**Kick-off: six-axis collaborative arm with wrist camera**

Small workshops ask our dealers for an arm that tends machines and packs parts beside people, and that finds those parts with its own eye. We have nothing to offer them. I want a six-axis collaborative robot arm with a camera and light built in at the wrist. Plan for 1000 a year.

What it must do:
- Carry 4 kg at 900 mm reach, measured level from the shoulder axis to the last wrist axis.
- Turn every axis at 150°/s or more. Base and tool must each turn at least 240° either way from the middle, so that the arm needn't unwind between stations.
- Repeat a position within 0.1 mm.
- Weigh no more than 25 kg, so that two people can mount it easily.
- Hold its load when the power fails. From standstill at full reach the tool may sink 40 mm at most. A brake that drops at full speed mustn't wreck a drive.
- Work without a fence under ISO 10218-1, so it must notice contact and stop. Nothing outside may catch on a sleeve or a machine door, cables included.
- Meet IP54.
- Send at least one five-megapixel picture a second.

What it must fit:
- Base: four M10 bolts on a 150 mm circle, with two 6 mm locating pins on the same circle.
- Tool side: ISO 9409-1-50-4-M6, plus two M8 sockets (eight and five pins) with 24 V, 1.5 A for grippers.
- Our control box: 48 V, 220 W on average and 20 A for a few seconds, with EtherCAT.

Dealers do the repairs on the customer's floor. They must reach drive electronics and brakes with hand tools, without separating the arm's links.

**Design reasoning**

## What the shoulder has to hold

The worst case is the arm level at full stretch. The axes lie 429 mm (shoulder to elbow), 411.5 mm (elbow to wrist) and 106 mm (on to the last axis) apart, 946.5 mm in all. The payload alone asks 4 × 9.81 × 0.947 = 37 Nm of J2. The links add about 77 Nm by estimate, so J2 stands at 114 Nm. A tool tipped outward lies up to 49 mm further out and adds 2 Nm. The elbow, J3, bears about 50 Nm. J4 sees about 9 Nm, since the flange is at most √(106² + 113²) = 155 mm from its axis.

## Four choices that shape the arm

| Choice | Taken | Alternative | Why it loses |
|---|---|---|---|
| Joint sizes | Large for J1 to J3, small for J4 to J6 | Large throughout | About 2.4 kg more at each wrist joint: 30 kg in all, and 62 Nm more on J2 |
| Elbow | Forearm 129.9 mm beside the upper arm | Both in one plane | Folded by 155°, the tubes' waists would overlap out to (47 + 34.5) / 0.436 = 187 mm from the elbow |
| Brake | Pin that rises into a ratchet | Spring-loaded friction brake | With discs the size of this clutch's, holding 114 Nm takes at least 160 N of spring force, which a magnet must pull off; the pin's solenoid holds with 4.6 N |
| Link seams | Keyholes, tightened from the side | Screws outside the barrel | 10 mm washers round a 120 mm barrel make a 140 mm flange that catches sleeves |

A small joint, rated at 31 Nm, can't serve as the elbow, so J3 is large too. The forearm is set back toward the base and runs 146.2 − 129.9 = 16 mm beside J1's axis.

## Torque through each joint

Each joint has a frameless motor and a hollow 100:1 strain wave gear with crossed rollers. The flexspline is held and the circular spline drives, which makes 101:1. At 180 and 225°/s the motors turn at 3030 and 3790 rpm.

| | Large | Small |
|---|---|---|
| Standing load | 114 Nm (J2) | about 9 Nm (J4) |
| Motor, rated × 101 × 0.72 | 1.65 Nm gives 120 | 0.42 Nm gives 31 |
| Gear: average / peak / momentary | 140 / 204 / 369 Nm | 39 / 54 / 110 Nm |
| Clutch slips, friction 0.15 to 0.3 | 180 to 360 Nm | 42 to 85 Nm |

J2 has only 4 to 6 Nm to spare at rest, and acceleration draws on the peak. J1's rollers carry J2's moment as a tilt, which the gear's supplier must confirm.

One encoder reads the motor and another the output, so the controller sees the gear's wind-up.

## A brake meant to catch without breaking the gear

Without power, springs lift a 4 mm pin by 2.5 mm into the path of a four-toothed ratchet. A solenoid presses it down through a 1:3 lever, and the released pin clears the teeth by 1 mm.

At full speed a rigid catch would break the gear. The ratchet therefore slips between two bronze discs under 345 N: 2 × 0.2 × 345 × 0.0173 × 101 = 240 Nm at the joint. At friction 0.15 it still holds 1.6 times J2's load. At 0.3 it slips only 2% below the gear's momentary limit, without the gear's own friction, so the slip must be measured at the joint and the disc springs softened if need be. The clutch nut bottoms on the shaft, so a selected shim sets the force, not the fitter's hand.

The price is free travel. A quarter turn of the motor is 0.89° at the joint.

## Seams for an open spanner

The gear fills the joint, so the link bolts can't be reached along the axis. Eight bolts stand ready in one face. The other link's keyholes drop over the heads, and a 12° turn seats the washers beside the eyes. Two round keys, half in each face, then stop the link turning back.

Tightened to 9 Nm, each M5 clamps with about 9 kN: 8 × 9000 × 0.15 × 0.05 = 540 Nm of friction against 360. The forearm's M3 seam at the elbow is smaller but carries J3's moment. Its outermost bolts see 360 × 0.0351 / 0.00731 = 1730 N, against 3300 N of preload.

The upper arm's waist is 94 mm across with a 4 mm wall: 360 Nm / 24,400 mm³ = 15 MPa. The forearm's bolt groove, 65 mm outside and 54 mm inside, sees more: up to 360 Nm / 14,000 mm³ = 26 MPa.

## One trunk through the middle

Power, bus and camera lines run through centre tubes of 20 and 13 mm bore, from driver board to driver board. Up to J3 each pole has three AWG20 wires for the 20 A peaks. Ties at each joint keep twist off the plugs.

J6 is hardest on the cable: 270° over 120 mm free length is 2250° a metre. The data pairs are micro-twinax good for 2500. Motor, brake-release and logic supplies are separate, so a stop drops the brakes while encoders and gripper stay alive.

## Camera and tool end

The camera sits beside the tool flange in a pod, behind a ring light with an opal diffuser. Its picture has a pair of its own at 100 Mbit/s; five million pixels at 8 bits take 0.4 s. The tool flange also carries the I/O board, whose lamps shine through slots into a clear status ring.

## What each piece is made of

| Pieces | Material | Process |
|---|---|---|
| Joint housings, base, elbow bend, end module body | A356 | Gravity die cast on sand cores, machined, painted |
| Upper arm, forearm | A356 | Sand cast on a core, turned, milled, painted |
| Output and tool flanges, centre tubes, bearing plates, clutch nuts, ring hubs | 6061-T6 | Turned; flanges milled and anodised |
| Rotor shafts | C45 | Turned |
| Ring plates; sliding plates; levers | S355; 450 HB wear steel; DC01 | Laser cut; ring plates and levers bent |
| Ratchets; friction discs | C45; phosphor bronze | Laser cut; ratchets hardened |
| Stop pins; guide pins | 16MnCr5; 23MnB4 | Cold headed, hardened |
| Caps, trim rings, camera housing; status ring | PC-ABS; PC | Injection moulded |
| Diffuser; dust rings | Acrylic; acetal | Laser cut; dust rings formed hot |
| Bands; base gasket | NBR | Compression moulded; die cut |
| Cable brackets; yokes | 301; 304 stainless | Laser cut, bent |
| Base cover; brake springs | 5052 aluminium; spring steel | Laser cut; coiled |
| Circuit boards | FR4 | Reflow soldered |

Castings need cores because their hollows widen behind the mouths or turn a corner. Each size of housing is needed 3000 times a year, which keeps a permanent mould busy.

Bought: gears, motors, bearings, seals, solenoids, magnet rings, camera, sockets, buttons, screws and other small standard parts.

## Building and repairing it

Stator, gear and output flange go in from the housing's mouth. Brake, clutch and boards go in from the cap end. Joints are then hung from the base upward, each trunk plugged as its link goes on. Dust rings, rubber bands and caps come last.

For repairs the cap comes off with three or four screws. Cable yoke, driver board, ring hub, encoder board, clutch and brake then lift out in turn. A joint without its clutch or brake falls under its load, so each dealer gets a prop from us, which carries the arm before either is loosened.

## Check against the brief

| Target | Verdict |
|---|---|
| 900 mm reach, 4 kg | Reach met: 946.5 mm. Load not shown: J2 is at 114 of 120 Nm by estimate with the tool pointing down; tipped outward, a payload centred 100 mm beyond the flange uses up most of the rest. The links must be weighed; beyond 120 Nm J2 needs a stronger motor |
| 150°/s on every axis | Met: 180 and 225°/s |
| Base and tool ±240° | Met: ±270° |
| Repeat within 0.1 mm | To be tested |
| 25 kg | Met: 22.6 kg |
| Sink 40 mm at most | Not shown: free travel takes 0.0155 × (947 + 518 + 106 + 113) = 26 mm, and at friction 0.15 J2's clutch slips up to 14.7 × 114 / (180 − 114) = 25 mm more. Gear friction shortens the slip, by how much has to be worked out and tested; over 40 mm, the ratchets need more teeth |
| Brake drop at full speed | Missed by estimate, and to be tested; the clutch may slip too late to save the gear, and the guide pins may see about 1100 MPa, and their steel yields at about 940 in class 10.9. They must be thicker, to a size worked out from the blow, which takes wider bushes and wider brake springs round them |
| Contact, ISO 10218-1 | To be tested; contact is sensed from motor current and, since gear friction hides light touches there, from the gear's wind-up as well. The controller caps speed beside people where measured contact forces keep within ISO/TS 15066, which costs cycle time |
| Nothing outside to catch | Missed in part: no cable runs outside the links, but the socket caps stand 4 mm proud, and a gripper's cable is exposed. The sockets must sit 5 mm deeper in wider recesses; the room left for their wires and the wall left beside the flange screws have to be worked out. The gripper's plug and cable need a smooth cover, whose shape has to be worked out with the grippers. The supply cable leaves at the base through a gland that reaches 36 mm above the bench, so both lie under a closed duct, 40 mm high inside, which comes with the arm and is screwed down from the base to the control box |
| IP54 | To be tested |
| One picture a second | Met on the line: 0.4 s each; the camera's time to focus, expose and read out has to be measured |
| Base, tool and socket interfaces | Met: four 11 mm and two 6 mm holes on 150 mm; four M6 on 50 mm round a 31.5 mm recess; M8 sockets of eight and five pins, 24 V, 1.5 A. Recess and one dowel hole locate the tool; a pin in a second hole would stand 3 mm proud, and each tool would need a hole for it |
| 48 V, 220 W average, 20 A peaks | Wiring met: 5.5 A without end is 264 W, and 20 A peaks put at most 7.2 A on a 9 A contact; average draw to be tested. EtherCAT is wired to every driver board and the I/O board; whether the control box has three separate supplies and a port for the camera's pair must be asked |
| Repair without separating links | Met: boards and brake lift out at the cap end, with hand tools |

The model below doesn't have the thicker guide pins, the deeper sockets, the gripper's cover, the supply cable's duct or the dealers' prop yet, and it can't be released without them.

Weak spots that stay open:
- J2's gear is rated for life at 87 Nm. Work held at full stretch cuts that life to about (87/114)³ = 44%; we must ask what hours are expected.
- The data pairs have a tenth in hand on twist and need a life test; if they break, J6 needs more free length.
- Changing a whole joint means drawing its bonded keys, which have no pull thread; a puller has to be designed.

design.py (build123d, millimetres) builds the pieces and their assembly, and ends with product, the parts list, where each made piece names the folder of its shop programs. Its other words: bodies: what moves as one, the first standing still; joins: how the copies of a body hold; joints: a tree, each at 0 in the pose drawn; couples: gears, screws, belts and cables; followers: pushed along until they touch; springs: their two ends; order: each copy with the way it comes from, and how far; show: about six seconds of the product at work; stands: false if it is held, hung or bolted down; mounted: what a wall, door or bench holds; yearly: how many are made in a year; spec: the ratings, loads, sizes and flows of such a product; drives: what moves each axis; tools: tool points with their payload; harnesses: wires and cables with their ends, holds and runs, cut to length. Part 1 of 3:

FILE: design.py
"""Six-axis collaborative arm with a wrist camera: 900 mm reach, 4 kg payload."""
import functools
import math
from dataclasses import dataclass

from build123d import *


# ---------------------------------------------------------------- axes
SHOULDER_HEIGHT, UPPER_ARM, FOREARM, ELBOW_OFFSET, FLANGE_OFFSET = 145.2, 429, 411.5, 129.9, 113.2
POSE = (19.5, -10.5, 42.5, 17, 85, -3)  # J1 to J6
TRAVEL = (270, 180, 155, 180, 180, 270)  # each way from zero
RATIO = 101  # 100:1 gear, flexspline held, circular spline driving

# ---------------------------------------------------------------- shared sizes
PITCH = {2: 0.4, 3: 0.5, 4: 0.7, 5: 0.8, 6: 1}
CLEAR = {2: 2.4, 3: 3.4, 4: 4.5, 5: 5.5}
COUNTERBORE = {3: 6, 4: 8}
HEADS = {("ISO4017", 3): (5.5, 2, 0), ("ISO4017", 5): (8, 3.5, 0), ("ISO4762", 3): (5.5, 3, 2.5), ("ISO4762", 4): (7, 4, 3),
         ("ISO7380", 3): (5.7, 1.65, 2), ("ISO7380", 4): (7.6, 2.2, 2.5), ("ISO7045", 2): (4, 1.6, 1.3)}  # across, height, key
LEAD_IN, PLAY, PILOT_PLAY, TIGHT = 0.5, 0.02, 0.05, 0.015  # chamfer; slip and press fits, on the radius
REAM_STOCK, REAM_RELIEF = 0.1, 0.6  # what the drill leaves on the radius, and how much deeper it goes
SPIGOT, GEAR_PILOT = 3, 1.5  # how far a flange's two pilots stand out
BOLT_ANGLES = [side + a for side in (90, 270) for a in (-48, -16, 16, 48)]  # link bolts
FIXING_ANGLES, OUTPUT_ANGLES = ([360 * (k + 0.5) / count for k in range(count)] for count in (12, 16))  # the gear's two hole circles
BAYONET = 12  # turn from a keyhole's eye to its seat
CAPTIVE_WASHER = {3: (7, 0.5), 5: (10, 1)}  # ISO 10673: across, thickness
KEY_D, KEY_SUNK, KEY_ANGLES = 2, 1.3, (0, 180)  # round keys that lie half in each face of a link seam
RUNNING_GAP, BAND_SEAT, LAND, LEDGE, EDGE_BREAK = 0.3, 2, 1.5, 1, 0.3
DUST_SHEET, DUST_LAP, DUST_SPLIT = 0.5, 1, 2  # dust ring: thickness, length on the housing's seat, gap between its ends
BAND_UNDER, BAND_SUNK = 0.02, 0.5  # a tube band as moulded: its bore's share under its seat, and its outside under the neck
BAND_GRIP = 0.4  # a joint band's stretch on the radius: twice the tolerance of ISO 3302-1 class M1
SNAP_GROOVE, SNAP_RING = 0.5, (1.8, 1.2)  # in front of the rear bearing: groove depth; ring width and thickness
BEARING_FIT, SHAFT_FIT, SEAL_FIT, PRELOAD_GAP = 0.005, 0.025, 0.08, 1  # interference on the radius; room for the bearing spring
BEARING_WIDTH, SEAL_WIDTH, WEB, HOUSING_WALL = 7, 4, 5, 3.7
BEARING_CORD, BEARING_GROOVE = 1.5, (2, 1.2)  # O-ring round the front bearing; its groove's width, and depth from the bearing
ABUTMENT, LIP_LEAD = 1, 25  # height of the input shaft's bearing shoulders; angle of the cone that opens the seal's lip
CAP_WALL, CAP_DRAFT, CAP_DISH, DISH_SLOPE, DISH_BLEND, CAP_POCKET, POCKET_EDGE, TRIM_NARROW, TRIM_LIP = 2.2, 1, 1.8, 4, 6, 4.2, 0.8, 3, 2
TRIM_WALL, TRIM_LUG, TRIM_LUG_PLAY, TRIM_LUG_ANGLES = 4.2, (1.3, 6, 3), 0.3, (25, 150, 210, 335)  # lugs: thickness, width, depth in the housing
CAP_CORD, CAP_GROOVE, CAP_CORD_INSET, CAP_DRAW = 1.5, (2, 1.1), 2.45, 0.15  # O-ring, groove width and depth; how far the posts end under the cap
CORD, CORD_GROOVE, CORD_DEPTH = 1, 1.5, 0.75  # the end module's O-rings
DECK_PAD, LEAD_HOLE, LEAD_RING = 1.5, 6, 1.7
POST_SHORT, POST_LONG, POST_BOSS, POST_THREAD = 25, 50, 4.5, (3, 7)

# Brake, encoders and boards: heights above the housing's deck
PLATE, LEVER_SHEET, BEND_RADIUS, RATCHET_SHEET, PCB, BOARD_HOLE = 1.5, 1.5, 1.5, 1.5, 1.6, 3.2
SLIDER_Z, BRAKE_LIFT, PIVOT_Z, RATCHET_Z, BRIDGE_Z, EAR_TOP, TAB_TOP = 6, 2.5, 9, 12, 13, 11.5, 39
EAR_WIDTH, TAB_WIDTH, GUIDE_D, GUIDE_FOOT, PIVOT_D = 5, 8, 3.9, 3.5, 2
STOP_D, STOP_TOP, STOP_EDGE, STOP_SHANK, STOP_BOSS, STOP_COLLAR, STOP_HEAD = 4, 11, 0.2, 3.5, 12, (5.6, 0.7), (5.3, 1.7)  # collar and rivet head: across, height
LEVER_RATIO, LEVER_TAIL = 3, (4.6, 7.5)  # the lever's two tails, from and to y
EAR_ROOT = LEVER_TAIL[1] + LEVER_SHEET + RUNNING_GAP
GUIDE_DOWEL, GUIDE_HOLE, GUIDE_BUSH, LUG_WIDTH, LOBE = 4.5, 3.6, (4, 5.5, 6), 14, 9  # bush: bore, outside, length
SOLENOID, SOLENOID_Z, SOLENOID_SCREWS, SOLENOID_SLOT, SOLENOID_THREAD, PLUNGER_D = (12, 16, 30), 16.5, (23, 35), (3.6, 2.2), 2, 6
FRICTION_SHEET, WAVE_STRIP, KEYWAY = 0.8, 0.5, (3, 1)  # keyway: width, depth
NUT_Z, NUT_PILOT, NUT_PITCH, NUT_RELIEF, NUT_NOTCH = 16.6, 0.8, 0.5, (1, 0.4), 3  # clutch nut; the thread's relief: width, depth
SHIM_ACROSS = {22: 32, 30: 42}  # DIN 988, by bore
MAGNET_RING, RING_HUB, SET_SCREW, SET_SCREW_ANGLES = 1.4, 4, (2, 6), (135, 225)
READER, READER_GAP, HUB_SETTING = 1, 0.4, 0.5  # an encoder chip's height; its air gap; room to set the ring hub over the centre tube's shoulder
ENCODER_Z, SPACER, TUBE_TOP = 22, 10, 34.5
MOTOR_RING_Z, OUTPUT_RING_Z = round(ENCODER_Z - READER - READER_GAP - MAGNET_RING, 1), ENCODER_Z + PCB + READER + READER_GAP
DRIVER_Z = ENCODER_Z + PCB + SPACER
DISC_Z = (RATCHET_Z - FRICTION_SHEET, RATCHET_Z + RATCHET_SHEET)
CLUTCH_TOP, SHAFT_TOP, SET_SCREW_Z = DISC_Z[1] + FRICTION_SHEET, MOTOR_RING_Z + MAGNET_RING, OUTPUT_RING_Z + MAGNET_RING + RING_HUB / 2
SLIDER_SHEET, GUIDE_HEAD, SOLENOID_STROKE, CLINCH_HOLE, POST_STUD = 2, 6.5, 1, 4.2, 6
PLATE_ANGLES, GUIDE_ANGLES = (0, 120, 240), (60, 180, 300)
SPRING = dict(wire=0.32, outer=6.6, active_coils=5.5, free_length=10.5, fitted_length=SLIDER_Z - PLATE)
TUBE_COLLAR, TUBE_RELIEF, TUBE_STEP, SLEEVE_GAP = 1.5, 0.1, 0.5, 0.4  # the centre tube's steps from its press seat; room round the flange's sleeve
YOKE_SHEET, YOKE_BAR, YOKE_EYE, YOKE_ROOT, YOKE_TIE_Z, YOKE_TOP = 1, 4.5, 7, 5, 5.5, 9  # holds the trunk over the centre tube
YOKE_WASHER = (3.2, 7, 0.5)  # ISO 7089: lifts the yoke off the board
YOKE_Z = DRIVER_Z + PCB + YOKE_WASHER[2]
COOLER_R, COOLER_ANGLE, COOLER_D, GAP_PAD = 43, 66, 13, (1.5, 1.2)  # boss under the large driver board; its pad, free and fitted


@dataclass(frozen=True)
class Joint:
    """One size of joint. Z runs from the output face to the cap, and the side port faces +X."""
    name: str
    radius: float  # barrel
    neck: float  # radius at the output ring and at the port
    port_z: float
    port_x: float
    ring: float  # thickness of the output ring
    mouth: float  # where the housing begins
    rim: tuple  # slanted opening: far side, port side
    trim: float  # trim ring on the far side
    top: float
    crown: float  # radius of the cap's edge
    dish: float  # radius of the cap's sunken face
    seat: float  # underside of the cap at its screws
    post_r: float
    post_angles: tuple
    bolt: int  # link bolts
    bolt_length: float
    bolt_r: float
    key: float  # length of the round keys
    pilot: float
    band_seat: float  # radius under the bands
    gear_size: int  # strain wave unit
    gear_r: float
    gear_z: tuple  # output face, outer race, back
    spline_r: float
    cup_r: float
    screw: int
    fixing: tuple  # gear to housing: circle radius, screw length
    output: tuple  # flange to gear: circle radius, screw length, height of the head's seat
    journal: float  # input bearings' bore radius
    hollow: float  # the input shaft's bore radius
    lip: float  # radius of the shaft seal's track
    front_z: float
    floor: float  # bottom of the gear's seat
    stator_r: float  # motor
    stator_z: tuple
    rotor_r: tuple
    deck: float
    hub: float  # shaft radius at the ratchet
    cone: tuple  # the slip clutch's disc springs: sheet, free and fitted height
    tube: tuple  # centre tube radii
    standoffs: tuple
    board_r: float
    cooled: bool  # the driver board lies on a boss of the housing
    contacts: tuple  # side by side in its plugs: for each pole of the motor line, for each phase

    eye = property(lambda s: CAPTIVE_WASHER[s.bolt][0] + 0.5)
    key_r = property(lambda s: s.neck - KEY_SUNK - s.key)
    band_r = property(lambda s: (s.band_seat * (1 - BAND_UNDER), s.neck - BAND_SUNK))
    land_top = property(lambda s: s.ring + CAPTIVE_WASHER[s.bolt][1])
    dust_z = property(lambda s: (s.land_top - LAND + RUNNING_GAP, s.mouth + DUST_LAP))
    band_top = property(lambda s: s.dust_z[1] + BAND_SEAT)
    flange_top = property(lambda s: s.gear_z[0] + GEAR_PILOT)
    bore = property(lambda s: s.radius - HOUSING_WALL)
    race = property(lambda s: s.journal + 6)
    race_seat = property(lambda s: s.race - BEARING_FIT)
    rear_z = property(lambda s: s.floor - 1.5 - BEARING_WIDTH)
    seal_z = property(lambda s: s.rear_z - SNAP_RING[1] - 0.5 - SEAL_WIDTH)
    tail = property(lambda s: s.journal - 1.5)
    band = property(lambda s: s.mouth + BAND_SEAT - s.ring - RUNNING_GAP)
    clutch_r = property(lambda s: s.hub + 4.5)
    shim = property(lambda s: round(NUT_Z - CLUTCH_TOP - 2 * s.cone[2], 1))
    nut_r = property(lambda s: s.hub - 0.5)
    nut_rim = property(lambda s: s.hub + 5)
    magnet_r = property(lambda s: (s.hub + 1, s.hub + 6))
    hub_seat = property(lambda s: s.tube[1] - TUBE_STEP)
    guide_r = property(lambda s: s.hub + 9)
    stop_r = property(lambda s: s.hub + 7.5)
    plate_screw_r = property(lambda s: s.hub + 10.5)
    arm_y = property(lambda s: s.hub + 11)
    solenoid_x = property(lambda s: -s.hub - 13)
    pivot_x = property(lambda s: s.solenoid_x * LEVER_RATIO / (LEVER_RATIO - 1))
    tab_x = property(lambda s: s.solenoid_x - SOLENOID[0] / 2)
    lead_y = property(lambda s: s.stator_r - 4)
    plate_r = property(lambda s: s.hub + 15.5)
    board_edge = property(lambda s: s.board_r - 12)
    post_top = property(lambda s: s.seat - CAP_DRAW)
    cooler_z = property(lambda s: s.deck + DRIVER_Z - GAP_PAD[1])
    bolt_depth = property(lambda s: s.bolt_length - s.ring + 2 * PITCH[s.bolt])
    fixing_depth = property(lambda s: s.gear_z[1] + s.fixing[1] - s.floor + 2 * PITCH[s.screw])
    feed_plug = property(lambda s: [net for net in POWER for _ in range(s.contacts[0])])
    motor_plug = property(lambda s: [net for net in PHASES for _ in range(s.contacts[1])])
    rim_angle = property(lambda s: math.degrees(math.atan2(s.rim[1] - s.rim[0], 2 * s.radius)))


LARGE = Joint("Large", radius=60, neck=58.5, port_z=82, port_x=64.2, ring=8, mouth=13.5, rim=(93, 145), trim=14, top=159, crown=7, dish=41, seat=150,
              post_r=50, post_angles=(45, 135, 225, 315), bolt=5, bolt_length=20, bolt_r=50, key=10, pilot=44, band_seat=56.6,
              gear_size=25, gear_r=55, gear_z=(10, 20, 44), spline_r=42.5, cup_r=31.5, screw=4, fixing=(51, 35), output=(38.5, 16, 2),
              journal=17.5, hollow=14.5, lip=20, front_z=4, floor=48, stator_r=47, stator_z=(48.5, 76.5), rotor_r=(20, 31.5), deck=82, hub=15, cone=(0.65, 1.5, 0.9), tube=(10, 12),
              standoffs=((37, 20), (-19, 38), (-19, -38), (37, -20)), board_r=49, cooled=True, contacts=(3, 2))
SMALL = Joint("Small", radius=45, neck=43, port_z=59, port_x=47, ring=5, mouth=10, rim=(66, 106), trim=12, top=120, crown=8, dish=27.5, seat=113,
              post_r=36.5, post_angles=(60, 180, 300), bolt=3, bolt_length=14, bolt_r=36.5, key=8, pilot=31.5, band_seat=41.4,
              gear_size=17, gear_r=40, gear_z=(6.5, 15.5, 32.5), spline_r=30, cup_r=21.5, screw=3, fixing=(37, 25), output=(27, 12, 0.5),
              journal=12.5, hollow=9.5, lip=14, front_z=1, floor=35, stator_r=32, stator_z=(35.5, 51.5), rotor_r=(14, 19), deck=57, hub=11, cone=(0.45, 1.05, 0.65), tube=(6.5, 8),
              standoffs=((25, 19), (-14, 28.5), (-14, -28.5), (25, -19)), board_r=36, cooled=False, contacts=(1, 1))
SIZES = (LARGE, SMALL)
JOINTS = (LARGE, LARGE, LARGE, SMALL, SMALL, SMALL)

# ---------------------------------------------------------------- base
BASE_HEIGHT = SHOULDER_HEIGHT - LARGE.port_z
BASE_R, BASE_RIM, BASE_FLARE, BASE_WALL, BASE_TURN = 89, 7, (84, 10), 5, 4
FOOT_R, FOOT_HOLE, FOOT_Z, FOOT_ANGLES, SCALLOP, SCALLOP_EDGE = 75, 11, 11, (45, 135, 225, 315), (80, 18), 1.5
LOCATOR_R, LOCATOR_D, LOCATOR_DEPTH, LOCATOR_ANGLES = 75, 6, 5, (90, 270)
BASE_ROOF, HATCH_R, COVER_R, COVER_SHEET, COVER_RECESS, COVER_SCREW_R = 13, 50, 60, 1.5, 4.5, 55
GASKET, GASKET_FITTED = 1, 0.8
GLAND_X, GLAND_Z, GLAND_BOSS, GLAND_THREAD, ARM_CABLE = 82, 25, 15, 16, 10
EARTH_AT, EARTH_LUG = (0, -38, 22), (14, 8)

# ---------------------------------------------------------------- arms
BEND_Z, BEND_X, BEND_WALL = ELBOW_OFFSET - LARGE.port_z, 68, 4.5
UPPER_LENGTH = UPPER_ARM - 2 * LARGE.port_x
FORE_LENGTH = FOREARM - BEND_X - SMALL.port_x
UPPER_ROWS = ((50, 53.5), (100, 48.5), (150, 47), (200, 48.5), (250, 53.5))  # distance along, radius
FORE_ROWS = ((50, 39), (100, 35.5), (150, 34.5), (200, 35.5), (250, 39.5))
ARM_WALL, ARM_NECK_WALL, ARM_CORE_STOCK = 4, 4.5, 2
BRACKET_Z, BRACKET_SHEET, BRACKET_WIDTH, BRACKET_GROOVE = 2, 0.8, 3.5, (0.9, 0.4)  # groove width and depth
BRACKET_SPRING, BRACKET_LUG, BRACKET_NOTCH = 0.2, 3.8, 4  # the free ring's radius over its groove's; its lug and the notch for it
TIE_ROOT, TIE_BEND, TIE_TAB, TIE_Z, TIE_NOTCH = 7.5, 3.5, (6, 3.5), 9, (4, 2)  # tab: width, and height over the tie

# ---------------------------------------------------------------- end module: Z runs from J6 to the tool, the camera lies toward +X
END_R, END_FACE, END_BORE, STATUS_WIDTH, STATUS_R = 45, 37.5, 33, 3, 42.5
TOOL_FACE = FLANGE_OFFSET - SMALL.port_z
TOOL_BOSS, TOOL_RECESS, TOOL_CIRCLE, TOOL_THREAD, TOOL_DOWEL = (63, 6.5), (31.5, 6), 50, (6, 8), (6, 7)  # ISO 9409-1-50-4-M6
TOOL_ANGLES, TOOL_SCREW_R, TOOL_SCREW_Z, TOOL_SCREW_DEPTH, TOOL_PILOT = (45, 135, 225, 315), 38, 43.5, 8, 2
TOOL_EDGE = 3  # radius of the rim
FLANGE_DOWEL, FLANGE_DOWEL_AT = (3, 8), (-TOOL_SCREW_R, 0)  # clocks the tool flange
LIGHT_SLOT, LIGHT_ANGLES = 6, [side + a for side in (0, 90, 180, 270) for a in (-20, 20)]
IO_R, IO_POSTS, IO_POST, LAMP_R = 30, ((0, 19), (-25, 0), (0, -25)), 6, 26
IO_Z = END_FACE + STATUS_WIDTH - IO_POST
END_BRACKET_Z, END_BRACKET_TURN, END_TIE_Z = 5.5, 180, 9
SOCKET_Z, SOCKET_SEAT, SOCKET_ANGLES, GRIPPER_BUTTON_ANGLE, PANEL_THREAD, SPOT_FACE = 20, 43, (90, 140), -80, 8, 12
POD_X, POD_WIDTH, POD_CORNERS, POD_FRONT, POD_DRAFT, POD_WALL, POD_NECK = (48, 104), 72, (10, 22), 100, 1.5, 3.5, 34
NECK_BLEND, NOSE_EDGE = 3, 0.9
POD_DOME = ((0, 17), (1.5, 11.5), (5, 7), (11, 3.3), (19, 1.2), (28, 0.4), (END_FACE, 0))  # height, inset
POD_SCREWS, POD_SEAT, POD_SCALLOP, POD_WELL = ((56, 27), (56, -27), (92, 23)), 4, 6, 3.6
POD_SLEEVE, SLEEVE_FLANGE, POD_THREAD = (3.2, 5, 6), (7, 0.8), (3, 9)  # sleeves round the pod's screws: bore, outside, length under the flange
SLEEVE_SEAT = POD_SLEEVE[2] - POD_SEAT
PANEL_X, PANEL_WIDTH, PANEL_END, PANEL_DEPTH = 76, 22, 34.5, 0.5  # sunken strip over the pod's dome
POD_BUTTONS, BUTTON_PAD = ((34, 26, 90), (28, 9.5, 55), (0, 1.6, 0)), 5  # along the strip: y, z, angle from the dome's top
CAMERA_X, CAMERA_WALL, BULKHEAD_Z, DIFFUSER, LENS_D = 78, 2.2, 91, 2, 18
CAMERA_BODY, CAMERA_HOLES, LIGHT_BOARD, LIGHT_WINDOW = (28, 28, 22), 22, (42, 30), (58.5, 8, 12)
CAMERA_ROUND, CAMERA_CORNER = CAMERA_WALL / 2, 1.5  # inside corners: at floors, between walls
SEAL_INSET, LENS_SEAL = 1.5, (2, 0.35)  # lens seal: wall, squeeze at each end
LIGHT_BOARD_X, SOCKET_LENGTH, BUTTON_LENGTH, SOCKET_CAP_FIT = 74.5, 14, 9, 0.04

# ---------------------------------------------------------------- plugs: nets in pin order, and sockets as series, x, y, angle
POWER, CONTROL, PHASES = ("+48V", "GND"), ("LOGIC", "ENABLE", "GND"), ("U", "V", "W")
BUS, CAMERA_LINK, CAMERA = ("TXP", "TXN", "RXP", "RXN"), ("CAM_P", "CAM_N", "SCREEN"), ("+5V", "CAM_P", "CAM_N", "GND")
BUS_PLUG = {port: [net for pair in (BUS[:2], BUS[2:]) for net in (f"{port}_{pair[0]}", f"{port}_{pair[1]}", "SCREEN")] for port in ("IN", "OUT")}
BRAKE = ("BRAKE_48V", "BRAKE")
ENCODER = ("+5V", "GND", "SCK", "MISO", "MOSI", "CS_MOTOR", "CS_OUTPUT")
DIGITAL, ANALOGUE = ("TOOL_24V", "DI0", "DI1", "DI2", "DO0", "DO1", "DO2", "GND"), ("TOOL_24V", "DI3", "DO3", "AI", "GND")
FEED_AMPS, LOGIC_AMPS, ENABLE_AMPS = (5.5, 4.5, 3, 1.8, 1.2, 0.6), 1.2, 0.3  # without end; the first into J1 to J6
DRIVER_SOCKETS = {"J7": ("VH", 0, 29, 0), "J1": ("VH", -4, -29, 0), "J2": ("VH", 6, -28, 0), "J3": ("GH", 0, -18, 0), "J4": ("GH", 15, -15, 0),
                  "J5": ("PH", 15, 17, 0), "J6": ("PH", 15, 9, 0), "J8": ("SH", -25, -18, 0), "J9": ("SH", -23, 17, 0),
                  "J10": ("SH", 11.5, -8.7, 0), "J11": ("SH", 19, -8.7, 0)}  # the large board spreads them to its size
HEAVY_SOCKETS = {"J7": ("VH", -2, 39.5, 0), "J1": ("Mini-Fit", -7, -37.5, 0), "J2": ("Mini-Fit", 9, -37.5, 0)}  # the large board's own
BULK_CAPACITORS = ((22.5, -32), (-27, 15.5), (-38, 15.5))  # on the large board: one at the inlet, two on the bridge's side
IO_SOCKETS = {"J1": ("PH", -17, 14, 0), "J3": ("GH", -20, -10, 90), "J5": ("SH", 7.5, 5.5, 0), "J7": ("PH", 3, -12.5, 0), "J8": ("PH", -11.5, -19.5, 0), "J6": ("SH", 14, 4, 90),
              "J9": ("GH", 14, -4, 90), "J10": ("SH", 21, -11, 90), "J11": ("SH", 22, -4, 90), "J12": ("SH", 22, 4, 90), "J13": ("SH", 14, 14, 90)}


# ================================================================ helpers
def polar(r, angle):
    return r * math.cos(math.radians(angle)), r * math.sin(math.radians(angle))


def circle_of(r, angles):
    return [polar(r, a) for a in angles]


def taper(length, angle):
    return length * math.tan(math.radians(angle))


def broken(points):
    """Outline through (r, z) corners; a third number chamfers that corner."""
    out = []
    for k, (r, z, *size) in enumerate(points):
        for other in (points[k - 1], points[(k + 1) % len(points)]) if size else ():
            share = size[0] / math.dist((r, z), other[:2])
            out.append((r + (other[0] - r) * share, z + (other[1] - z) * share))
        out += [] if size else [(r, z)]
    return out


def half_section(points):
    """Sketch to revolve about Z."""
    with BuildSketch(Plane.XZ) as sketch:
        with BuildLine():
            Polyline(*broken(points), close=True)
        make_face()
    return sketch.sketch


def ring_section(r0, r1, z0, z1):
    return half_section([(r0, z0), (r1, z0), (r1, z1), (r0, z1)])


def drill_depth(d, depth):
    """Full-diameter depth of the tap drill under a thread."""
    return depth + 1.6 * PITCH[d]


@functools.cache
def tapped_hole(d, depth):
    """Cutter for a blind thread that runs down from z = 0."""
    core, end = (d - PITCH[d]) / 2, drill_depth(d, depth)
    with BuildPart() as hole:
        revolve(half_section([(0, 0), (d / 2, 0), (d / 2, -depth), (core, -depth), (core, -end), (0, -end - taper(core, 20))]), Axis.Z)
    return hole.part


@functools.cache
def key_grooves(s):
    """Cutter for the half-round grooves in a link face at z = 0."""
    with BuildPart() as grooves:
        for angle in KEY_ANGLES:
            with BuildSketch(Plane.XY.rotated((0, 0, angle))):
                SlotCenterPoint((s.neck, 0), (s.key_r, 0), KEY_D + 2 * PLAY)
                split(bisect_by=Plane.XZ)
            revolve(axis=Axis((0, 0, 0), (*polar(1, angle), 0)))
    return grooves.part


def slant(s, far, near):
    """The plane that rises across a joint from its far side to its port side."""
    return Plane((0, 0, (far + near) / 2), x_dir=(2 * s.radius, 0, near - far), z_dir=(far - near, 0, 2 * s.radius))


def rim_plane(s, lift=0):
    return slant(s, s.rim[0] + lift, s.rim[1] + lift)


def cap_plane(s, lift=0):
    return slant(s, s.rim[0] + s.trim + lift, s.rim[1] + TRIM_NARROW + lift)


def side_plane(x, z):
    """A port that faces +X; the plane's own X points down."""
    return Plane((x, 0, z), x_dir=(0, 0, -1), z_dir=(1, 0, 0))


def driver_sockets(s):
    spread = s.board_r / SMALL.board_r
    return {ref: (series, x * spread, y * spread, angle) for ref, (series, x, y, angle) in DRIVER_SOCKETS.items()} | (HEAVY_SOCKETS if s is LARGE else {})


def socket_place(s, ref):
    return driver_sockets(s)[ref][1:3]


def encoder_socket(s):
    return socket_place(s, "J9")[0], 15.5


def posts(s):
    """Angle and length of each cap post."""
    return [(a, POST_SHORT if polar(1, a)[0] > 0 else POST_LONG) for a in s.post_angles]


# ================================================================ joint housing
def barrel_radius(s, z):
    """The barrel swells from the output ring to its full size at the port's axis, and runs into the cap's draft."""
    return s.radius - (s.radius - s.neck) * max(0, (s.port_z - z) / (s.port_z - s.mouth - BAND_SEAT)) ** 2 - taper(max(0, z - s.rim[0]), CAP_DRAFT)


@functools.cache
def port_blend(s):
    """The saddle that flows from the round port into the barrel."""
    count, sink, rails = 48, 0.3, []
    for k in range(count):
        turn = 2 * math.pi * k / count
        across, up = math.sin(turn), math.cos(turn)
        wrap = math.radians(84) * (0.72 * across + 0.28 * across ** 5)
        z = s.port_z + (s.neck + 3 + 0.3 * s.neck * across ** 2) * up
        r = barrel_radius(s, z) - sink
        start = Vector(s.port_x, s.neck * across, s.port_z + s.neck * up)
        knee = Vector(min((r - start.Y * math.sin(wrap)) / math.cos(wrap), s.port_x - 2), start.Y, start.Z)
        rails.append((start, knee, Vector(r * math.cos(wrap), r * math.sin(wrap), z)))
    loop = lambda points: Wire([Edge.make_spline(points, periodic=True, parameters=list(range(count + 1)))])
    rows = [loop([a * (1 - t) ** 2 + b * 2 * t * (1 - t) + c * t * t for a, b, c in rails]) for t in (k / 6 for k in range(7))]
    root = loop([Vector(0, 0.8 * c.Y, s.port_z + 0.8 * (c.Z - s.port_z)) for _, _, c in rails])
    return Solid(Shell([Face(rows[0]), *Shell.make_loft(rows).faces(), *Shell.make_loft([rows[-1], root]).faces(), Face(root)])).fix()


@functools.cache
def housing_skin(s, stock=0):
    """The outside of a housing, before its ends are cut."""
    low = s.mouth - stock
    with BuildPart() as skin:
        with BuildSketch(Plane.XZ.rotated((0, 0, 180))):
            with BuildLine():
                swell = Spline(*[(barrel_radius(s, z), z) for z in (low + (s.top - low) * k / 8 for k in range(9))])
                Polyline(swell @ 1, (0, s.top), (0, low), swell @ 0)
            make_face()
        revolve(axis=Axis.Z)
        add(port_blend(s))
        if stock:
            extrude(skin.faces().filter_by(Plane.YZ).sort_by(Axis.X)[-1], stock)
    return skin.part


@functools.cache
def housing_room(s, stock=0, wash=0):
    """What the sand core leaves as cast: the electronics bay, and the ribbed pocket behind the port."""
    sleeve, collar, floor = s.stator_r + 4, s.floor + drill_depth(s.screw, s.fixing_depth) + 3, s.deck - DECK_PAD
    with BuildPart() as room:
        with BuildSketch(side_plane(s.port_x + 1, s.port_z)):
            Circle(s.pilot - 1.5)
        extrude(amount=-s.port_x + s.radius / 4)
        revolve(half_section([(0, 0), (s.gear_r + 3, 0), (s.gear_r + 3, collar - 1), (sleeve, collar + 3), (sleeve, floor, 1), (0, floor)]), Axis.Z, mode=Mode.SUBTRACT)
        with BuildSketch(side_plane(s.gear_r, s.port_z)):  # ribs from the motor sleeve to the port
            with Locations(*[Rot(0, 0, a) * Pos(s.pilot, 0) for a in (-72, -45, 45, 72)]):
                Rectangle(s.pilot, 4)
        extrude(amount=-s.gear_r, mode=Mode.SUBTRACT)
        revolve(half_section([(0, floor), (s.bore - wash, floor, 1), (s.bore - wash, s.top), (0, s.top)]), Axis.Z)
        revolve(ring_section(0, s.plate_r - 1.5, 0, s.deck + stock), Axis.Z, mode=Mode.SUBTRACT)
        for angle, length in posts(s):  # bosses for the cap posts
            with BuildSketch(Plane.XY.offset(floor - 2)):
                with Locations(Rot(0, 0, angle) * Pos(s.post_r + POST_BOSS, 0)):
                    SlotCenterToCenter(2 * POST_BOSS, 2 * POST_BOSS)
            extrude(amount=s.post_top - length + 1 - floor, mode=Mode.SUBTRACT)
            with Locations((*polar(s.post_r, angle), s.post_top - length + stock)):
                Cylinder(POST_BOSS - 1, 3, align=(Align.CENTER, Align.CENTER, Align.MAX), mode=Mode.SUBTRACT)
        if s.cooled:  # the boss that takes the driver board's heat
            with BuildSketch(Plane.XY.offset(floor - 2)):
                SlotCenterPoint(polar(s.bore, COOLER_ANGLE), polar(COOLER_R, COOLER_ANGLE), COOLER_D + 2)
            extrude(amount=s.cooler_z + 1 - floor, mode=Mode.SUBTRACT)
            with Locations((*polar(COOLER_R, COOLER_ANGLE), s.cooler_z + stock)):
                Cylinder(COOLER_D / 2, 3, align=(Align.CENTER, Align.CENTER, Align.MAX), mode=Mode.SUBTRACT)
    return room.part


def housing_bore(s):
    """Seats of gear and stator, from the mouth inward."""
    back = s.deck - WEB
    return [(s.gear_r + LEAD_IN, s.mouth), (s.gear_r, s.mouth + LEAD_IN), (s.gear_r, s.floor), (s.stator_r, s.floor, LEAD_IN), (s.stator_r, s.stator_z[1]),
            (s.stator_r - 1, s.stator_z[1]), (s.stator_r - 1, back), (s.hub + 5, back), (s.hub + 5, s.deck + 1)]


def make_housing(s):
    with BuildPart() as housing:
        add(housing_skin(s))
        split(bisect_by=rim_plane(s), keep=Keep.BOTTOM)
        add(housing_room(s), mode=Mode.SUBTRACT)
        revolve(half_section([(0, s.mouth), *housing_bore(s), (0, s.deck + 1)]), Axis.Z, mode=Mode.SUBTRACT)
        revolve(ring_section(s.band_seat, s.radius, s.mouth, s.band_top), Axis.Z, mode=Mode.SUBTRACT)
        with Locations(side_plane(s.port_x, s.port_z)):
            add(port_cutter(s), mode=Mode.SUBTRACT)
        with Locations(*[Pos(x, y, s.floor) * Rot(180, 0, 0) for x, y in circle_of(s.fixing[0], FIXING_ANGLES)]):
            add(tapped_hole(s.screw, s.fixing_depth), mode=Mode.SUBTRACT)
        with Locations(*[(*polar(s.post_r, a), s.post_top - length) for a, length in posts(s)]):
            add(tapped_hole(*POST_THREAD), mode=Mode.SUBTRACT)
        with BuildSketch(Plane.XY.offset(s.deck)):  # brake screws, guide pins and the motor leads' way
            with Locations(*circle_of(s.guide_r, GUIDE_ANGLES)):
                Circle(GUIDE_HOLE / 2)
            with Locations(*circle_of(s.plate_screw_r, PLATE_ANGLES)):
                Circle(3 / 2)
            with Locations((0, s.lead_y)):
                Circle(LEAD_HOLE / 2)
        extrude(amount=-WEB, mode=Mode.SUBTRACT)
    return housing.part


# ================================================================ cap, trim ring, seals
def cap_body(s, wall):
    """The cap's outside, or with a wall its inside."""
    low, top = s.rim[0], s.top - wall
    r0, r1 = barrel_radius(s, low) - wall, barrel_radius(s, top) - wall
    with BuildPart() as body:
        with BuildSketch(Plane.XZ) as outline:
            with BuildLine():
                Polyline((0, low), (r0, low), (r1, top), (0, top), close=True)
            make_face()
            fillet(outline.vertices().group_by(Axis.Y)[-1].sort_by(Axis.X)[-1], s.crown - wall)
        revolve(axis=Axis.Z)
        with BuildSketch(Plane.XY.offset(s.seat + CAP_WALL - wall)):  # screw pockets
            with Locations(*[Rot(0, 0, a) * Pos(s.post_r + 8, 0) for a in s.post_angles]):
                SlotCenterToCenter(16, 2 * (CAP_POCKET + 0.8 * wall))
        extrude(amount=s.top - s.seat, taper=-3, mode=Mode.SUBTRACT)
        if not wall:
            fillet(body.edges().filter_by(GeomType.LINE).group_by(Axis.Z)[-1], POCKET_EDGE)
        with BuildSketch(Plane.XZ) as dish:
            foot, brim, floor = s.dish + wall / 4, s.dish + DISH_SLOPE + wall / 4, top - CAP_DISH
            Polygon((0, floor), (foot, floor), (brim, top), (brim + DISH_SLOPE, top), (0, top + 1), align=None)
            for r, blend in ((foot, DISH_BLEND + wall), (brim, DISH_BLEND - wall)):
                fillet(dish.vertices().sort_by_distance((r, top))[0], blend)
        revolve(axis=Axis.Z, mode=Mode.SUBTRACT)
    return body.part


def make_cap(s):
    with BuildPart() as cap:
        add(cap_body(s, 0))
        add(cap_body(s, CAP_WALL), mode=Mode.SUBTRACT)
        split(bisect_by=cap_plane(s), keep=Keep.TOP)
        with BuildSketch(Plane.XY.offset(s.seat)):
            with Locations(*circle_of(s.post_r, s.post_angles)):
                Circle(CLEAR[3] / 2)
        extrude(amount=CAP_WALL, mode=Mode.SUBTRACT)
    return cap.part


def trim_section(s, inner, outer):
    """A wall that follows the cap's draft, between two depths under the skin."""
    low, high = s.radius + taper(1, CAP_DRAFT), barrel_radius(s, s.top)
    return half_section([(low - inner, s.rim[0] - 1), (low - outer, s.rim[0] - 1), (high - outer, s.top), (high - inner, s.top)])


def trim_lugs(s):
    """Ribs inside the trim ring that run on into the housing's bore and take the slanted rim's side thrust."""
    (thick, wide, deep), outer = TRIM_LUG, s.bore - TRIM_LUG_PLAY
    with BuildPart() as lugs:
        for angle in TRIM_LUG_ANGLES:
            with BuildSketch(Plane.XY.offset(sum(s.rim) / 2 + taper(polar(outer, angle)[0], s.rim_angle) - deep - 2)):
                with Locations(Rot(0, 0, angle) * Pos(outer, 0)):
                    Rectangle(wide, wide)
                Circle(outer, mode=Mode.INTERSECT)
            extrude(amount=2 * s.trim, taper=-CAP_DRAFT)
        revolve(trim_section(s, s.radius - outer + thick, 0), Axis.Z, mode=Mode.INTERSECT)
        split(bisect_by=rim_plane(s, -deep), keep=Keep.TOP)
        split(bisect_by=cap_plane(s, TRIM_LIP), keep=Keep.BOTTOM)
    return lugs.part


def make_trim_ring(s):
    """Carries the O-ring, and centres the cap on its lip."""
    groove, slope = s.radius - CAP_CORD_INSET, math.cos(math.radians(s.rim_angle))
    with BuildPart() as rebate:
        revolve(trim_section(s, CAP_WALL + 0.1, -1), Axis.Z)
        split(bisect_by=cap_plane(s), keep=Keep.TOP)
    with BuildPart() as channel:
        revolve(ring_section(groove - CAP_GROOVE[0] / 2, groove + CAP_GROOVE[0] / 2, s.rim[0] - 1, s.top), Axis.Z)
        split(bisect_by=rim_plane(s, CAP_GROOVE[1] / slope), keep=Keep.BOTTOM)
    with BuildPart() as ring:
        revolve(trim_section(s, TRIM_WALL, 0), Axis.Z)
        split(bisect_by=rim_plane(s), keep=Keep.TOP)
        split(bisect_by=cap_plane(s, TRIM_LIP), keep=Keep.BOTTOM)
        add([rebate.part, channel.part], mode=Mode.SUBTRACT)
        add(trim_lugs(s))
    return ring.part


def make_cap_seal(s):
    r, plane = s.radius - CAP_CORD_INSET, rim_plane(s).offset(CAP_GROOVE[1] / 2)
    with BuildPart() as seal:
        path = Edge.make_ellipse(r / math.cos(math.radians(s.rim_angle)), r, plane)
        with BuildSketch(Plane(path @ 0, z_dir=path % 0)):
            Circle(CAP_CORD / 2)
        sweep(path=path)
    return seal.part


def turned(profile):
    with BuildPart() as piece:
        revolve(half_section(profile), Axis.Z)
    return piece.part


def make_dust_ring(s):
    """A thin split strip that springs on over the tightened link bolts. It lies on the housing's seat and the flange's land,
    between the flange's shoulder and the band's bead, and slides on the greased land."""
    with BuildPart() as ring:
        with BuildSketch():
            Circle(s.band_seat + DUST_SHEET)
            Circle(s.band_seat, mode=Mode.SUBTRACT)
            with Locations((-s.band_seat, 0)):
                Rectangle(6, DUST_SPLIT, mode=Mode.SUBTRACT)
        extrude(amount=s.dust_z[1] - s.dust_z[0])
    return ring.part


def make_tube_band(s):
    """The tube bands are drawn as moulded, into the seats that stretch them by three times a moulding's tolerance."""
    with BuildPart() as band:
        revolve(ring_section(*s.band_r, 0, s.band), Axis.Z)
    return band.part


def make_band(s):
    """A joint's band, as moulded. Its bead grips and seals the dry housing, and its skirt ends in a lip that presses the dust ring onto the flange's land.
    A rib fills the ring's split and keeps the ring from turning with the flange."""
    (low, step), bead, skirt = s.dust_z, s.band_seat - BAND_GRIP, s.band_seat + DUST_SHEET
    with BuildPart() as band:
        revolve(half_section([(bead + DUST_SHEET, low), (s.neck, low), (s.neck, s.band_top), (bead, s.band_top), (bead, step), (skirt, step),
                              (skirt + taper(step - s.land_top, 1), s.land_top)]), Axis.Z)
        with BuildSketch(Plane.XY.offset(low)):
            with Locations((-bead, 0)):
                Rectangle(4 * DUST_SHEET, DUST_SPLIT)
            Circle(bead, mode=Mode.SUBTRACT)
        extrude(amount=step - low)
    return band.part


# ================================================================ base
@functools.cache
def base_skin(stock=0):
    flare_r, flare_z = BASE_FLARE
    with BuildPart() as skin:
        with BuildSketch(Plane.XZ.rotated((0, 0, 180))):
            with BuildLine():
                flank = SagittaArc(BASE_FLARE, (LARGE.neck, BASE_HEIGHT), 1.2)
                Polyline(flank @ 1, *[(LARGE.neck - taper(stock, 15), BASE_HEIGHT + stock)] * bool(stock), (0, BASE_HEIGHT + stock), (0, -stock),
                         (BASE_R + taper(stock, 3), -stock), (BASE_R - taper(BASE_RIM, 3), BASE_RIM))
                SagittaArc((BASE_R - taper(BASE_RIM, 3), BASE_RIM), BASE_FLARE, -0.7)
            make_face()
        revolve(axis=Axis.Z)
        with BuildSketch(Plane((GLAND_X + 1.7, 0, GLAND_Z), x_dir=(0, 1, 0), z_dir=(1, 0, taper(1, 3)))):  # gland boss
            with BuildLine():
                arch = CenterArc((0, 0), GLAND_BOSS, 10, 160)
                foot = (arch @ 0).X + taper(GLAND_Z, 10)
                Polyline(arch @ 1, (-foot, 3 - GLAND_Z), (foot, 3 - GLAND_Z), arch @ 0)
            make_face()
        extrude(amount=-25)
        with BuildSketch(Plane.XY.offset(FOOT_Z)):  # scallops over the mounting bolts
            with Locations(*circle_of(SCALLOP[0], FOOT_ANGLES)):
                Circle(SCALLOP[1])
        extrude(amount=BASE_HEIGHT, taper=-2, mode=Mode.SUBTRACT)
        fillet(skin.edges().filter_by(GeomType.BSPLINE).sort_by(SortBy.LENGTH)[-len(FOOT_ANGLES):], SCALLOP_EDGE)
    return skin.part


@functools.cache
def base_room(stock=0):
    """Cored hollow."""
    roof = BASE_HEIGHT - BASE_ROOF
    with BuildPart() as room:
        revolve(half_section([(0, FOOT_Z), (BASE_FLARE[0] - BASE_WALL - 2, FOOT_Z, 3), (LARGE.neck - 1.5, roof, 2), (0, roof)]), Axis.Z)
        with BuildSketch(Plane.XY.offset(FOOT_Z)):
            with Locations(*circle_of(SCALLOP[0], FOOT_ANGLES)):
                Circle(SCALLOP[1] + BASE_WALL)
        extrude(amount=BASE_HEIGHT, taper=-2, mode=Mode.SUBTRACT)
        with Locations((GLAND_X, 0, GLAND_Z)):  # flat behind the gland
            Box(22, 2 * BASE_R, BASE_HEIGHT, mode=Mode.SUBTRACT)
        with BuildSketch(Plane.XY.offset(EARTH_AT[2] + 1)):  # lug and pad for the earth screw
            SlotCenterPoint((EARTH_AT[0], -BASE_R), EARTH_AT[:2], EARTH_LUG[0])
        extrude(amount=EARTH_LUG[1] - 1, mode=Mode.SUBTRACT)
        revolve(Pos(*EARTH_AT) * ring_section(0, 5.5, -stock, 2), Axis(EARTH_AT, (0, 0, 1)), mode=Mode.SUBTRACT)
    return room.part


def pilot_section(s, depth):
    """A port's pilot bore, down from z = 0, with its lead-in."""
    return half_section([(0, 0), (s.pilot + LEAD_IN, 0), (s.pilot, -LEAD_IN), (s.pilot, -depth), (0, -depth)])


@functools.cache
def port_cutter(s, depth=SPIGOT + 0.5):
    """Pilot bore, key grooves and link bolt threads of a port whose face is z = 0."""
    with BuildPart() as cutter:
        revolve(pilot_section(s, depth), Axis.Z)
        add(key_grooves(s))
        with Locations(*circle_of(s.bolt_r, BOLT_ANGLES)):
            add(tapped_hole(s.bolt, s.bolt_depth))
    return cutter.part


def make_base():
    with BuildPart() as base:
        add(base_skin())
        rims = base.edges().filter_by(GeomType.CIRCLE).group_by(Axis.Z)
        chamfer(rims[0] + rims[-1], EDGE_BREAK)
        add(base_room(), mode=Mode.SUBTRACT)
        revolve(Pos(0, 0, BASE_HEIGHT) * pilot_section(LARGE, BASE_ROOF + 1), Axis.Z, mode=Mode.SUBTRACT)
        with Locations((0, 0, BASE_HEIGHT)):
            add(key_grooves(LARGE), mode=Mode.SUBTRACT)
        with BuildSketch(Plane.XY.offset(BASE_HEIGHT)):
            with Locations(*circle_of(LARGE.bolt_r, BOLT_ANGLES)):
                Circle(LARGE.bolt / 2)
        extrude(amount=-BASE_ROOF - 1, mode=Mode.SUBTRACT)
        revolve(half_section([(0, 0), (COVER_R + 0.5, 0), (COVER_R + 0.5, COVER_RECESS), (HATCH_R, COVER_RECESS), (HATCH_R, FOOT_Z + 1), (0, FOOT_Z + 1)]), Axis.Z, mode=Mode.SUBTRACT)
        with BuildSketch():
            with Locations(*circle_of(FOOT_R, FOOT_ANGLES)):
                Circle(FOOT_HOLE / 2)
            with PolarLocations(COVER_SCREW_R, 4):
                Circle(3 / 2)
        extrude(amount=FOOT_Z + 1, mode=Mode.SUBTRACT)
        with BuildSketch():
            with Locations(*circle_of(LOCATOR_R, LOCATOR_ANGLES)):
                Circle(LOCATOR_D / 2)
        extrude(amount=LOCATOR_DEPTH, mode=Mode.SUBTRACT)
        with BuildSketch(Plane(EARTH_AT)):
            Circle(4 / 2)
        extrude(amount=EARTH_LUG[1], mode=Mode.SUBTRACT)
        with BuildSketch(side_plane(GLAND_X, GLAND_Z)):
            Circle(GLAND_BOSS - 3)
        extrude(amount=5, mode=Mode.SUBTRACT)
        with BuildSketch(side_plane(GLAND_X, GLAND_Z)):
            Circle(GLAND_THREAD / 2)
        extrude(amount=-20, mode=Mode.SUBTRACT)
    return base.part


def make_base_cover():
    with BuildPart() as cover:
        with BuildSketch():
            Circle(COVER_R)
            with PolarLocations(COVER_SCREW_R, 4):
                Circle(CLEAR[3] / 2, mode=Mode.SUBTRACT)
        extrude(amount=COVER_SHEET)
    return cover.part


def make_base_gasket():
    with BuildPart() as gasket:
        with BuildSketch():
            Circle(COVER_R)
            Circle(HATCH_R, mode=Mode.SUBTRACT)
            with PolarLocations(COVER_SCREW_R, 4):
                Circle(CLEAR[3] / 2, mode=Mode.SUBTRACT)
        extrude(amount=GASKET)
    return gasket.part


# ================================================================ arm tubes and elbow bend
def keyholes(s):
    """The link bolts' heads and washers pass the eyes, and a short turn seats them clear of the eyes."""
    with BuildSketch() as sketch:
        for angle in BOLT_ANGLES:
            SlotArc(Edge.make_circle(s.bolt_r, start_angle=angle, end_angle=angle + BAYONET), CLEAR[s.bolt])
            with Locations(polar(s.bolt_r, angle + BAYONET)):
                Circle(s.eye / 2)
    return sketch.sketch


def arm_shoulder(s):
    """Where a tube's cast skin begins, behind the band."""
    return s.ring - LEDGE + s.band


def arm_bore(s):
    return s.pilot - ARM_NECK_WALL


def arm_groove(s):
    """Root radius of the groove that takes the link bolts' heads."""
    return s.bolt_r - s.eye / 2 - 0.3


def arm_skin(s, length, rows):
    start = arm_shoulder(s)
    with BuildSketch(Plane.XZ) as sketch:
        with BuildLine():
            flank = Spline((s.neck, start), *[(r, z) for z, r in rows], (s.neck, length - start))
            Polyline(flank @ 1, (0, length - start), (0, start), flank @ 0)
        make_face()
    return sketch.sketch


def arm_room(s, length, rows):
    """Cored hollow."""
    start, neck = arm_shoulder(s) + ARM_WALL, arm_bore(s) - ARM_CORE_STOCK
    wide, ramp = s.neck - ARM_WALL - 2, 10
    with BuildSketch(Plane.XZ) as sketch:
        with BuildLine():
            flank = Spline((wide, start + ramp), *[(r - ARM_WALL, z) for z, r in rows], (wide, length - start - ramp))
            Polyline(flank @ 1, (neck, length - start), (0, length - start), (0, start), (neck, start), flank @ 0)
        make_face()
    return sketch.sketch


def arm_end(s):
    """Turned outside of a tube's end: spigot, flange, bolt groove and the band's ledges."""
    shoulder, ledge = arm_shoulder(s), s.band_seat
    return [(s.pilot - PILOT_PLAY, -SPIGOT, LEAD_IN), (s.pilot - PILOT_PLAY, 0), (s.neck, 0, EDGE_BREAK), (s.neck, s.ring - LEDGE, EDGE_BREAK), (ledge, s.ring - LEDGE), (ledge, s.ring),
            (arm_groove(s), s.ring), (arm_groove(s), shoulder - LEDGE), (ledge, shoulder - LEDGE), (ledge, shoulder)]


@functools.cache
def bracket_seat(bore, depth):
    """Cutter for a cable bracket's groove, which stands on z = 0, and for the notch that leads its lug there from the mouth."""
    with BuildPart() as seat:
        revolve(ring_section(0, bore + BRACKET_GROOVE[1], 0, BRACKET_GROOVE[0]), Axis.Z)
        with BuildSketch(Plane.XY.offset(-depth)):
            with Locations((0, bore)):
                Circle(BRACKET_NOTCH / 2)
        extrude(amount=depth + BRACKET_GROOVE[0])
    return seat.part


def make_arm_tube(s, length, rows):
    ends = (Location(), Pos(0, 0, length) * Rot(180, 0, 0))
    with BuildPart() as tube:
        revolve(arm_skin(s, length, rows), Axis.Z)
        for end in ends:
            revolve(end * half_section([(0, -SPIGOT), *arm_end(s), (0, arm_shoulder(s))]), Axis.Z)
        revolve(arm_room(s, length, rows), Axis.Z, mode=Mode.SUBTRACT)
        for end in ends:
            revolve(end * ring_section(0, arm_bore(s), -SPIGOT, arm_shoulder(s) + 10), Axis.Z, mode=Mode.SUBTRACT)
            add(end * up(BRACKET_Z) * bracket_seat(arm_bore(s), BRACKET_Z + SPIGOT), mode=Mode.SUBTRACT)
            extrude(end * keyholes(s), s.ring, mode=Mode.SUBTRACT)
        with Locations(*ends):
            add(key_grooves(s), mode=Mode.SUBTRACT)
    return tube.part


def make_upper_arm():
    return make_arm_tube(LARGE, UPPER_LENGTH, UPPER_ROWS)


def make_forearm():
    return make_arm_tube(SMALL, FORE_LENGTH, FORE_ROWS)

def cable_bracket_floor(bore):
    outer = bore + BRACKET_GROOVE[1] + BRACKET_SPRING
    with BuildSketch() as sketch:
        Circle(outer)
        Circle(outer - BRACKET_WIDTH, mode=Mode.SUBTRACT)
        with Locations((outer, 0)):
            Rectangle(12, 12, mode=Mode.SUBTRACT)
        with Locations((0, bore)):
            Circle(BRACKET_LUG / 2)
        with Locations((-TIE_ROOT, 0)):
            Rectangle(outer - 1.5 - TIE_ROOT, TIE_TAB[0], align=(Align.MAX, Align.CENTER))
    return sketch.sketch


def tie_waist(z):
    """The two notches that keep a cable tie on its tab."""
    with BuildSketch(side_plane(0, z)) as sketch:
        with GridLocations(1, TIE_TAB[0], 1, 2):
            Rectangle(*TIE_NOTCH)
    return sketch.sketch


def sprung_bracket(bore, tie_z):
    """Open spring ring with a tongue, whose waisted tab takes the cable tie, and a lug that keeps the trunk's twist from turning it."""
    with BuildPart() as bracket:
        extrude(cable_bracket_floor(bore), BRACKET_SHEET)
        extrude(bent_section(Plane.XZ.shift_origin((-2 * TIE_ROOT, 0, 0)), TIE_ROOT, 0, BRACKET_SHEET, tie_z + TIE_TAB[1], TIE_BEND), TIE_TAB[0] / 2, both=True)
        extrude(tie_waist(tie_z), -TIE_ROOT, mode=Mode.SUBTRACT)
    return bracket.part


def make_cable_bracket(s):
    return sprung_bracket(arm_bore(s), TIE_Z)


def make_end_cable_bracket():
    return sprung_bracket(SMALL.pilot, END_TIE_Z)


@functools.cache
def bend_body(wall=0):
    """Sections that fan round the elbow from the large ring to the small port."""
    sections, fullness, steps = [], 2.35, 6
    for k in range(steps + 1):
        c, n = (abs(v) for v in polar(1, 90 * k / steps))
        swell = (c ** fullness + n ** fullness) ** (-1 / fullness)
        inner = Vector(BEND_X - (BEND_X - LARGE.neck) * c, 0, (BEND_Z - SMALL.neck) * n)
        outer = Vector(BEND_X - (BEND_X + LARGE.neck) * c * swell, 0, (BEND_Z + SMALL.neck) * n * swell)
        across = (outer - inner).normalized()
        plane = Plane((inner + outer) / 2, x_dir=-across, z_dir=(across.Z, 0, -across.X))
        long, wide = (outer - inner).length / 2 - wall, SMALL.neck + (LARGE.neck - SMALL.neck) * c - wall
        points = [plane.from_local_coords((long * x, wide * y, 0)) for x, y in circle_of(1, range(0, 360, 10))]
        sections.append(Wire([Edge.make_spline(points, periodic=True, parameters=list(range(37)))]))
    return Solid.make_loft(sections)


@functools.cache
def bend_room():
    """Cored hollow between the two bolt flanges."""
    low, back = (drill_depth(s.bolt, s.bolt_depth) + 2.5 for s in SIZES)
    with BuildPart() as room:
        add(bend_body(BEND_WALL))
        split(bisect_by=Plane.XY.offset(low), keep=Keep.TOP)
        split(bisect_by=Plane.YZ.offset(BEND_X - back), keep=Keep.BOTTOM)
        revolve(ring_section(0, LARGE.pilot - 1.5, -1, low + 1), Axis.Z)
        with BuildSketch(side_plane(BEND_X + 1, BEND_Z)):
            Circle(SMALL.pilot - 1.5)
        extrude(amount=-back - 2)
    return room.part


def make_elbow_bend():
    with BuildPart() as bend:
        add(bend_body())
        add(bend_room(), mode=Mode.SUBTRACT)
        with Locations(Rot(180, 0, 0)):
            add(port_cutter(LARGE), mode=Mode.SUBTRACT)
        with Locations(side_plane(BEND_X, BEND_Z)):
            add(port_cutter(SMALL), mode=Mode.SUBTRACT)
    return bend.part


# ================================================================ end module
def pod_outline(z, inset):
    """The camera pod's section at height z."""
    with BuildSketch(Plane.XY.offset(z)) as sketch:
        with Locations((sum(POD_X) / 2, 0)):
            Rectangle(POD_X[1] - POD_X[0] - 2 * inset, POD_WIDTH - 2 * inset)
        for side, corner in zip((0, -1), POD_CORNERS):
            fillet(sketch.vertices().group_by(Axis.X)[side], corner - inset * corner / 25)
    return sketch.sketch


def pod_dome(wall=0):
    with BuildPart() as dome:
        loft([pod_outline(z + wall * (1 - z / END_FACE), inset + wall) for z, inset in POD_DOME])
    return dome.part


@functools.cache
def end_skin():
    with BuildPart() as panel:
        with BuildSketch(Plane.XZ) as strip:
            with Locations((PANEL_X, -1)):
                Trapezoid(PANEL_WIDTH, PANEL_END + 1, 88, align=(Align.CENTER, Align.MIN))
            fillet(strip.vertices().group_by(Axis.Y)[-1], 9)
        extrude(amount=POD_WIDTH, both=True)
        add(pod_dome(PANEL_DEPTH), mode=Mode.SUBTRACT)
    with BuildPart() as skin:
        revolve(half_section([(0, 0), (END_R - taper(END_FACE, 2), 0), (END_R, END_FACE), (0, END_FACE)]), Axis.Z)
        with BuildSketch(Plane.YZ.offset(END_BORE)) as neck:
            with Locations((0, END_FACE)):
                Trapezoid(POD_NECK, END_FACE - 7, 87, rotation=180, align=(Align.CENTER, Align.MIN))
            fillet(neck.vertices().group_by(Axis.Y)[0], 9)
        extrude(amount=POD_X[0] + 15 - END_BORE)
        add(pod_dome())
        roots = skin.edges().filter_by_position(Axis.X, END_BORE, POD_X[0] + 10).filter_by_position(Axis.Y, -POD_NECK / 2, POD_NECK / 2).filter_by_position(Axis.Z, 5, END_FACE - 1)
        fillet(roots.filter_by(Axis.X, reverse=True), NECK_BLEND)
        add(panel.part, mode=Mode.SUBTRACT)
    return skin.part


@functools.cache
def end_room():
    """Cored hollow of body, neck and pod."""
    with BuildPart() as room:
        add(pod_dome(POD_WALL))
        with BuildSketch():  # bosses for the camera housing's screws
            for x, y in POD_SCREWS:
                SlotCenterPoint((x + math.copysign(4, x - CAMERA_X), y + math.copysign(4, y)), (x, y), 8)
        extrude(amount=END_FACE, mode=Mode.SUBTRACT)
        for plane in pod_button_planes():  # pads for the buttons' threads
            with BuildSketch(plane):
                Circle(PANEL_THREAD / 2 + 2.5)
            extrude(amount=-BUTTON_PAD, mode=Mode.SUBTRACT)
        with BuildSketch(side_plane(0, END_FACE - 15)):
            RectangleRounded(21, POD_NECK - 11, 6)
        extrude(amount=POD_X[0] + 16)
        revolve(ring_section(0, SMALL.pilot - 1.5, 0, END_FACE), Axis.Z)
    return room.part


def barrel_plane(angle):
    return Plane(Rot(0, 0, angle) * side_plane(SOCKET_SEAT, SOCKET_Z).location)


def socket_planes():
    return [barrel_plane(a) for a in SOCKET_ANGLES]


def pod_button_planes():
    return [Plane((PANEL_X, y, z), x_dir=(1, 0, 0), z_dir=(0, *polar(1, angle - 90))) for y, z, angle in POD_BUTTONS]


def button_planes():
    return pod_button_planes() + [barrel_plane(GRIPPER_BUTTON_ANGLE)]


def seal_outlines(grow=0):
    """The areas inside the tool flange's and the camera housing's O-rings."""
    with BuildSketch(Plane.XY.offset(END_FACE)) as disc:
        Circle(END_R - SEAL_INSET + grow)
    return disc.sketch, pod_outline(END_FACE, SEAL_INSET - grow)


def cord_ring(outline):
    path = up(-CORD_DEPTH / 2) * outline.wire()
    with BuildPart() as seal:
        with BuildSketch(Plane(path @ 0, z_dir=path % 0)):
            Circle(CORD / 2)
        sweep(path=path)
    return seal.part


def make_flange_seal():
    return cord_ring(seal_outlines()[0])


def make_pod_seal():
    return cord_ring(seal_outlines()[1])


def make_lens_seal():
    """Squeezed between the light board and the diffuser."""
    wall, squeeze = LENS_SEAL
    with BuildPart() as seal:
        revolve(ring_section(LENS_D / 2 - 0.25, LENS_D / 2 + wall, LIGHT_Z + PCB - squeeze, POD_FRONT - DIFFUSER + squeeze), Axis.Z)
    return seal.part


def make_end_module_body():
    with BuildPart() as body:
        add(end_skin())
        add(end_room(), mode=Mode.SUBTRACT)
        with Locations(Rot(180, 0, 0)):
            add(port_cutter(SMALL, END_FACE), mode=Mode.SUBTRACT)
        revolve(half_section([(0, END_FACE), (END_BORE + LEAD_IN, END_FACE), (END_BORE, END_FACE - LEAD_IN), (END_BORE, END_FACE - SPIGOT), (0, END_FACE - SPIGOT)]), Axis.Z, mode=Mode.SUBTRACT)
        with Locations(*[(x, y, END_FACE) for x, y in circle_of(TOOL_SCREW_R, TOOL_ANGLES)]):
            add(tapped_hole(4, TOOL_SCREW_DEPTH), mode=Mode.SUBTRACT)
        with Locations(*[(x, y, END_FACE) for x, y in POD_SCREWS]):
            add(tapped_hole(*POD_THREAD), mode=Mode.SUBTRACT)
            Hole(POD_SLEEVE[1] / 2, SLEEVE_SEAT)
        with Locations((*FLANGE_DOWEL_AT, END_FACE)):
            Hole(FLANGE_DOWEL[0] / 2 - TIGHT, FLANGE_DOWEL[1] / 2)
        add(up(END_BRACKET_Z) * spin(END_BRACKET_TURN) * bracket_seat(SMALL.pilot, END_BRACKET_Z), mode=Mode.SUBTRACT)
        for outer, inner in zip(seal_outlines(CORD_GROOVE / 2), seal_outlines(-CORD_GROOVE / 2)):
            extrude(outer - inner, CORD_DEPTH, (0, 0, -1), mode=Mode.SUBTRACT)
        for plane in socket_planes() + button_planes():
            with BuildSketch(plane):
                Circle(SPOT_FACE / 2)
            extrude(amount=4, mode=Mode.SUBTRACT)
            with BuildSketch(plane):
                Circle(PANEL_THREAD / 2)
            extrude(amount=-14, mode=Mode.SUBTRACT)
    return body.part


def tool_flange_outside():
    back, shoulder = END_FACE + STATUS_WIDTH, TOOL_FACE - TOOL_BOSS[1]
    return [(END_BORE - PILOT_PLAY, END_FACE - TOOL_PILOT, LEAD_IN), (END_BORE - PILOT_PLAY, END_FACE), (STATUS_R - 0.1, END_FACE, 0.3), (STATUS_R - 0.1, back), (END_R, back),
            (END_R, shoulder), (TOOL_BOSS[0] / 2, shoulder), (TOOL_BOSS[0] / 2, TOOL_FACE, LEAD_IN)]
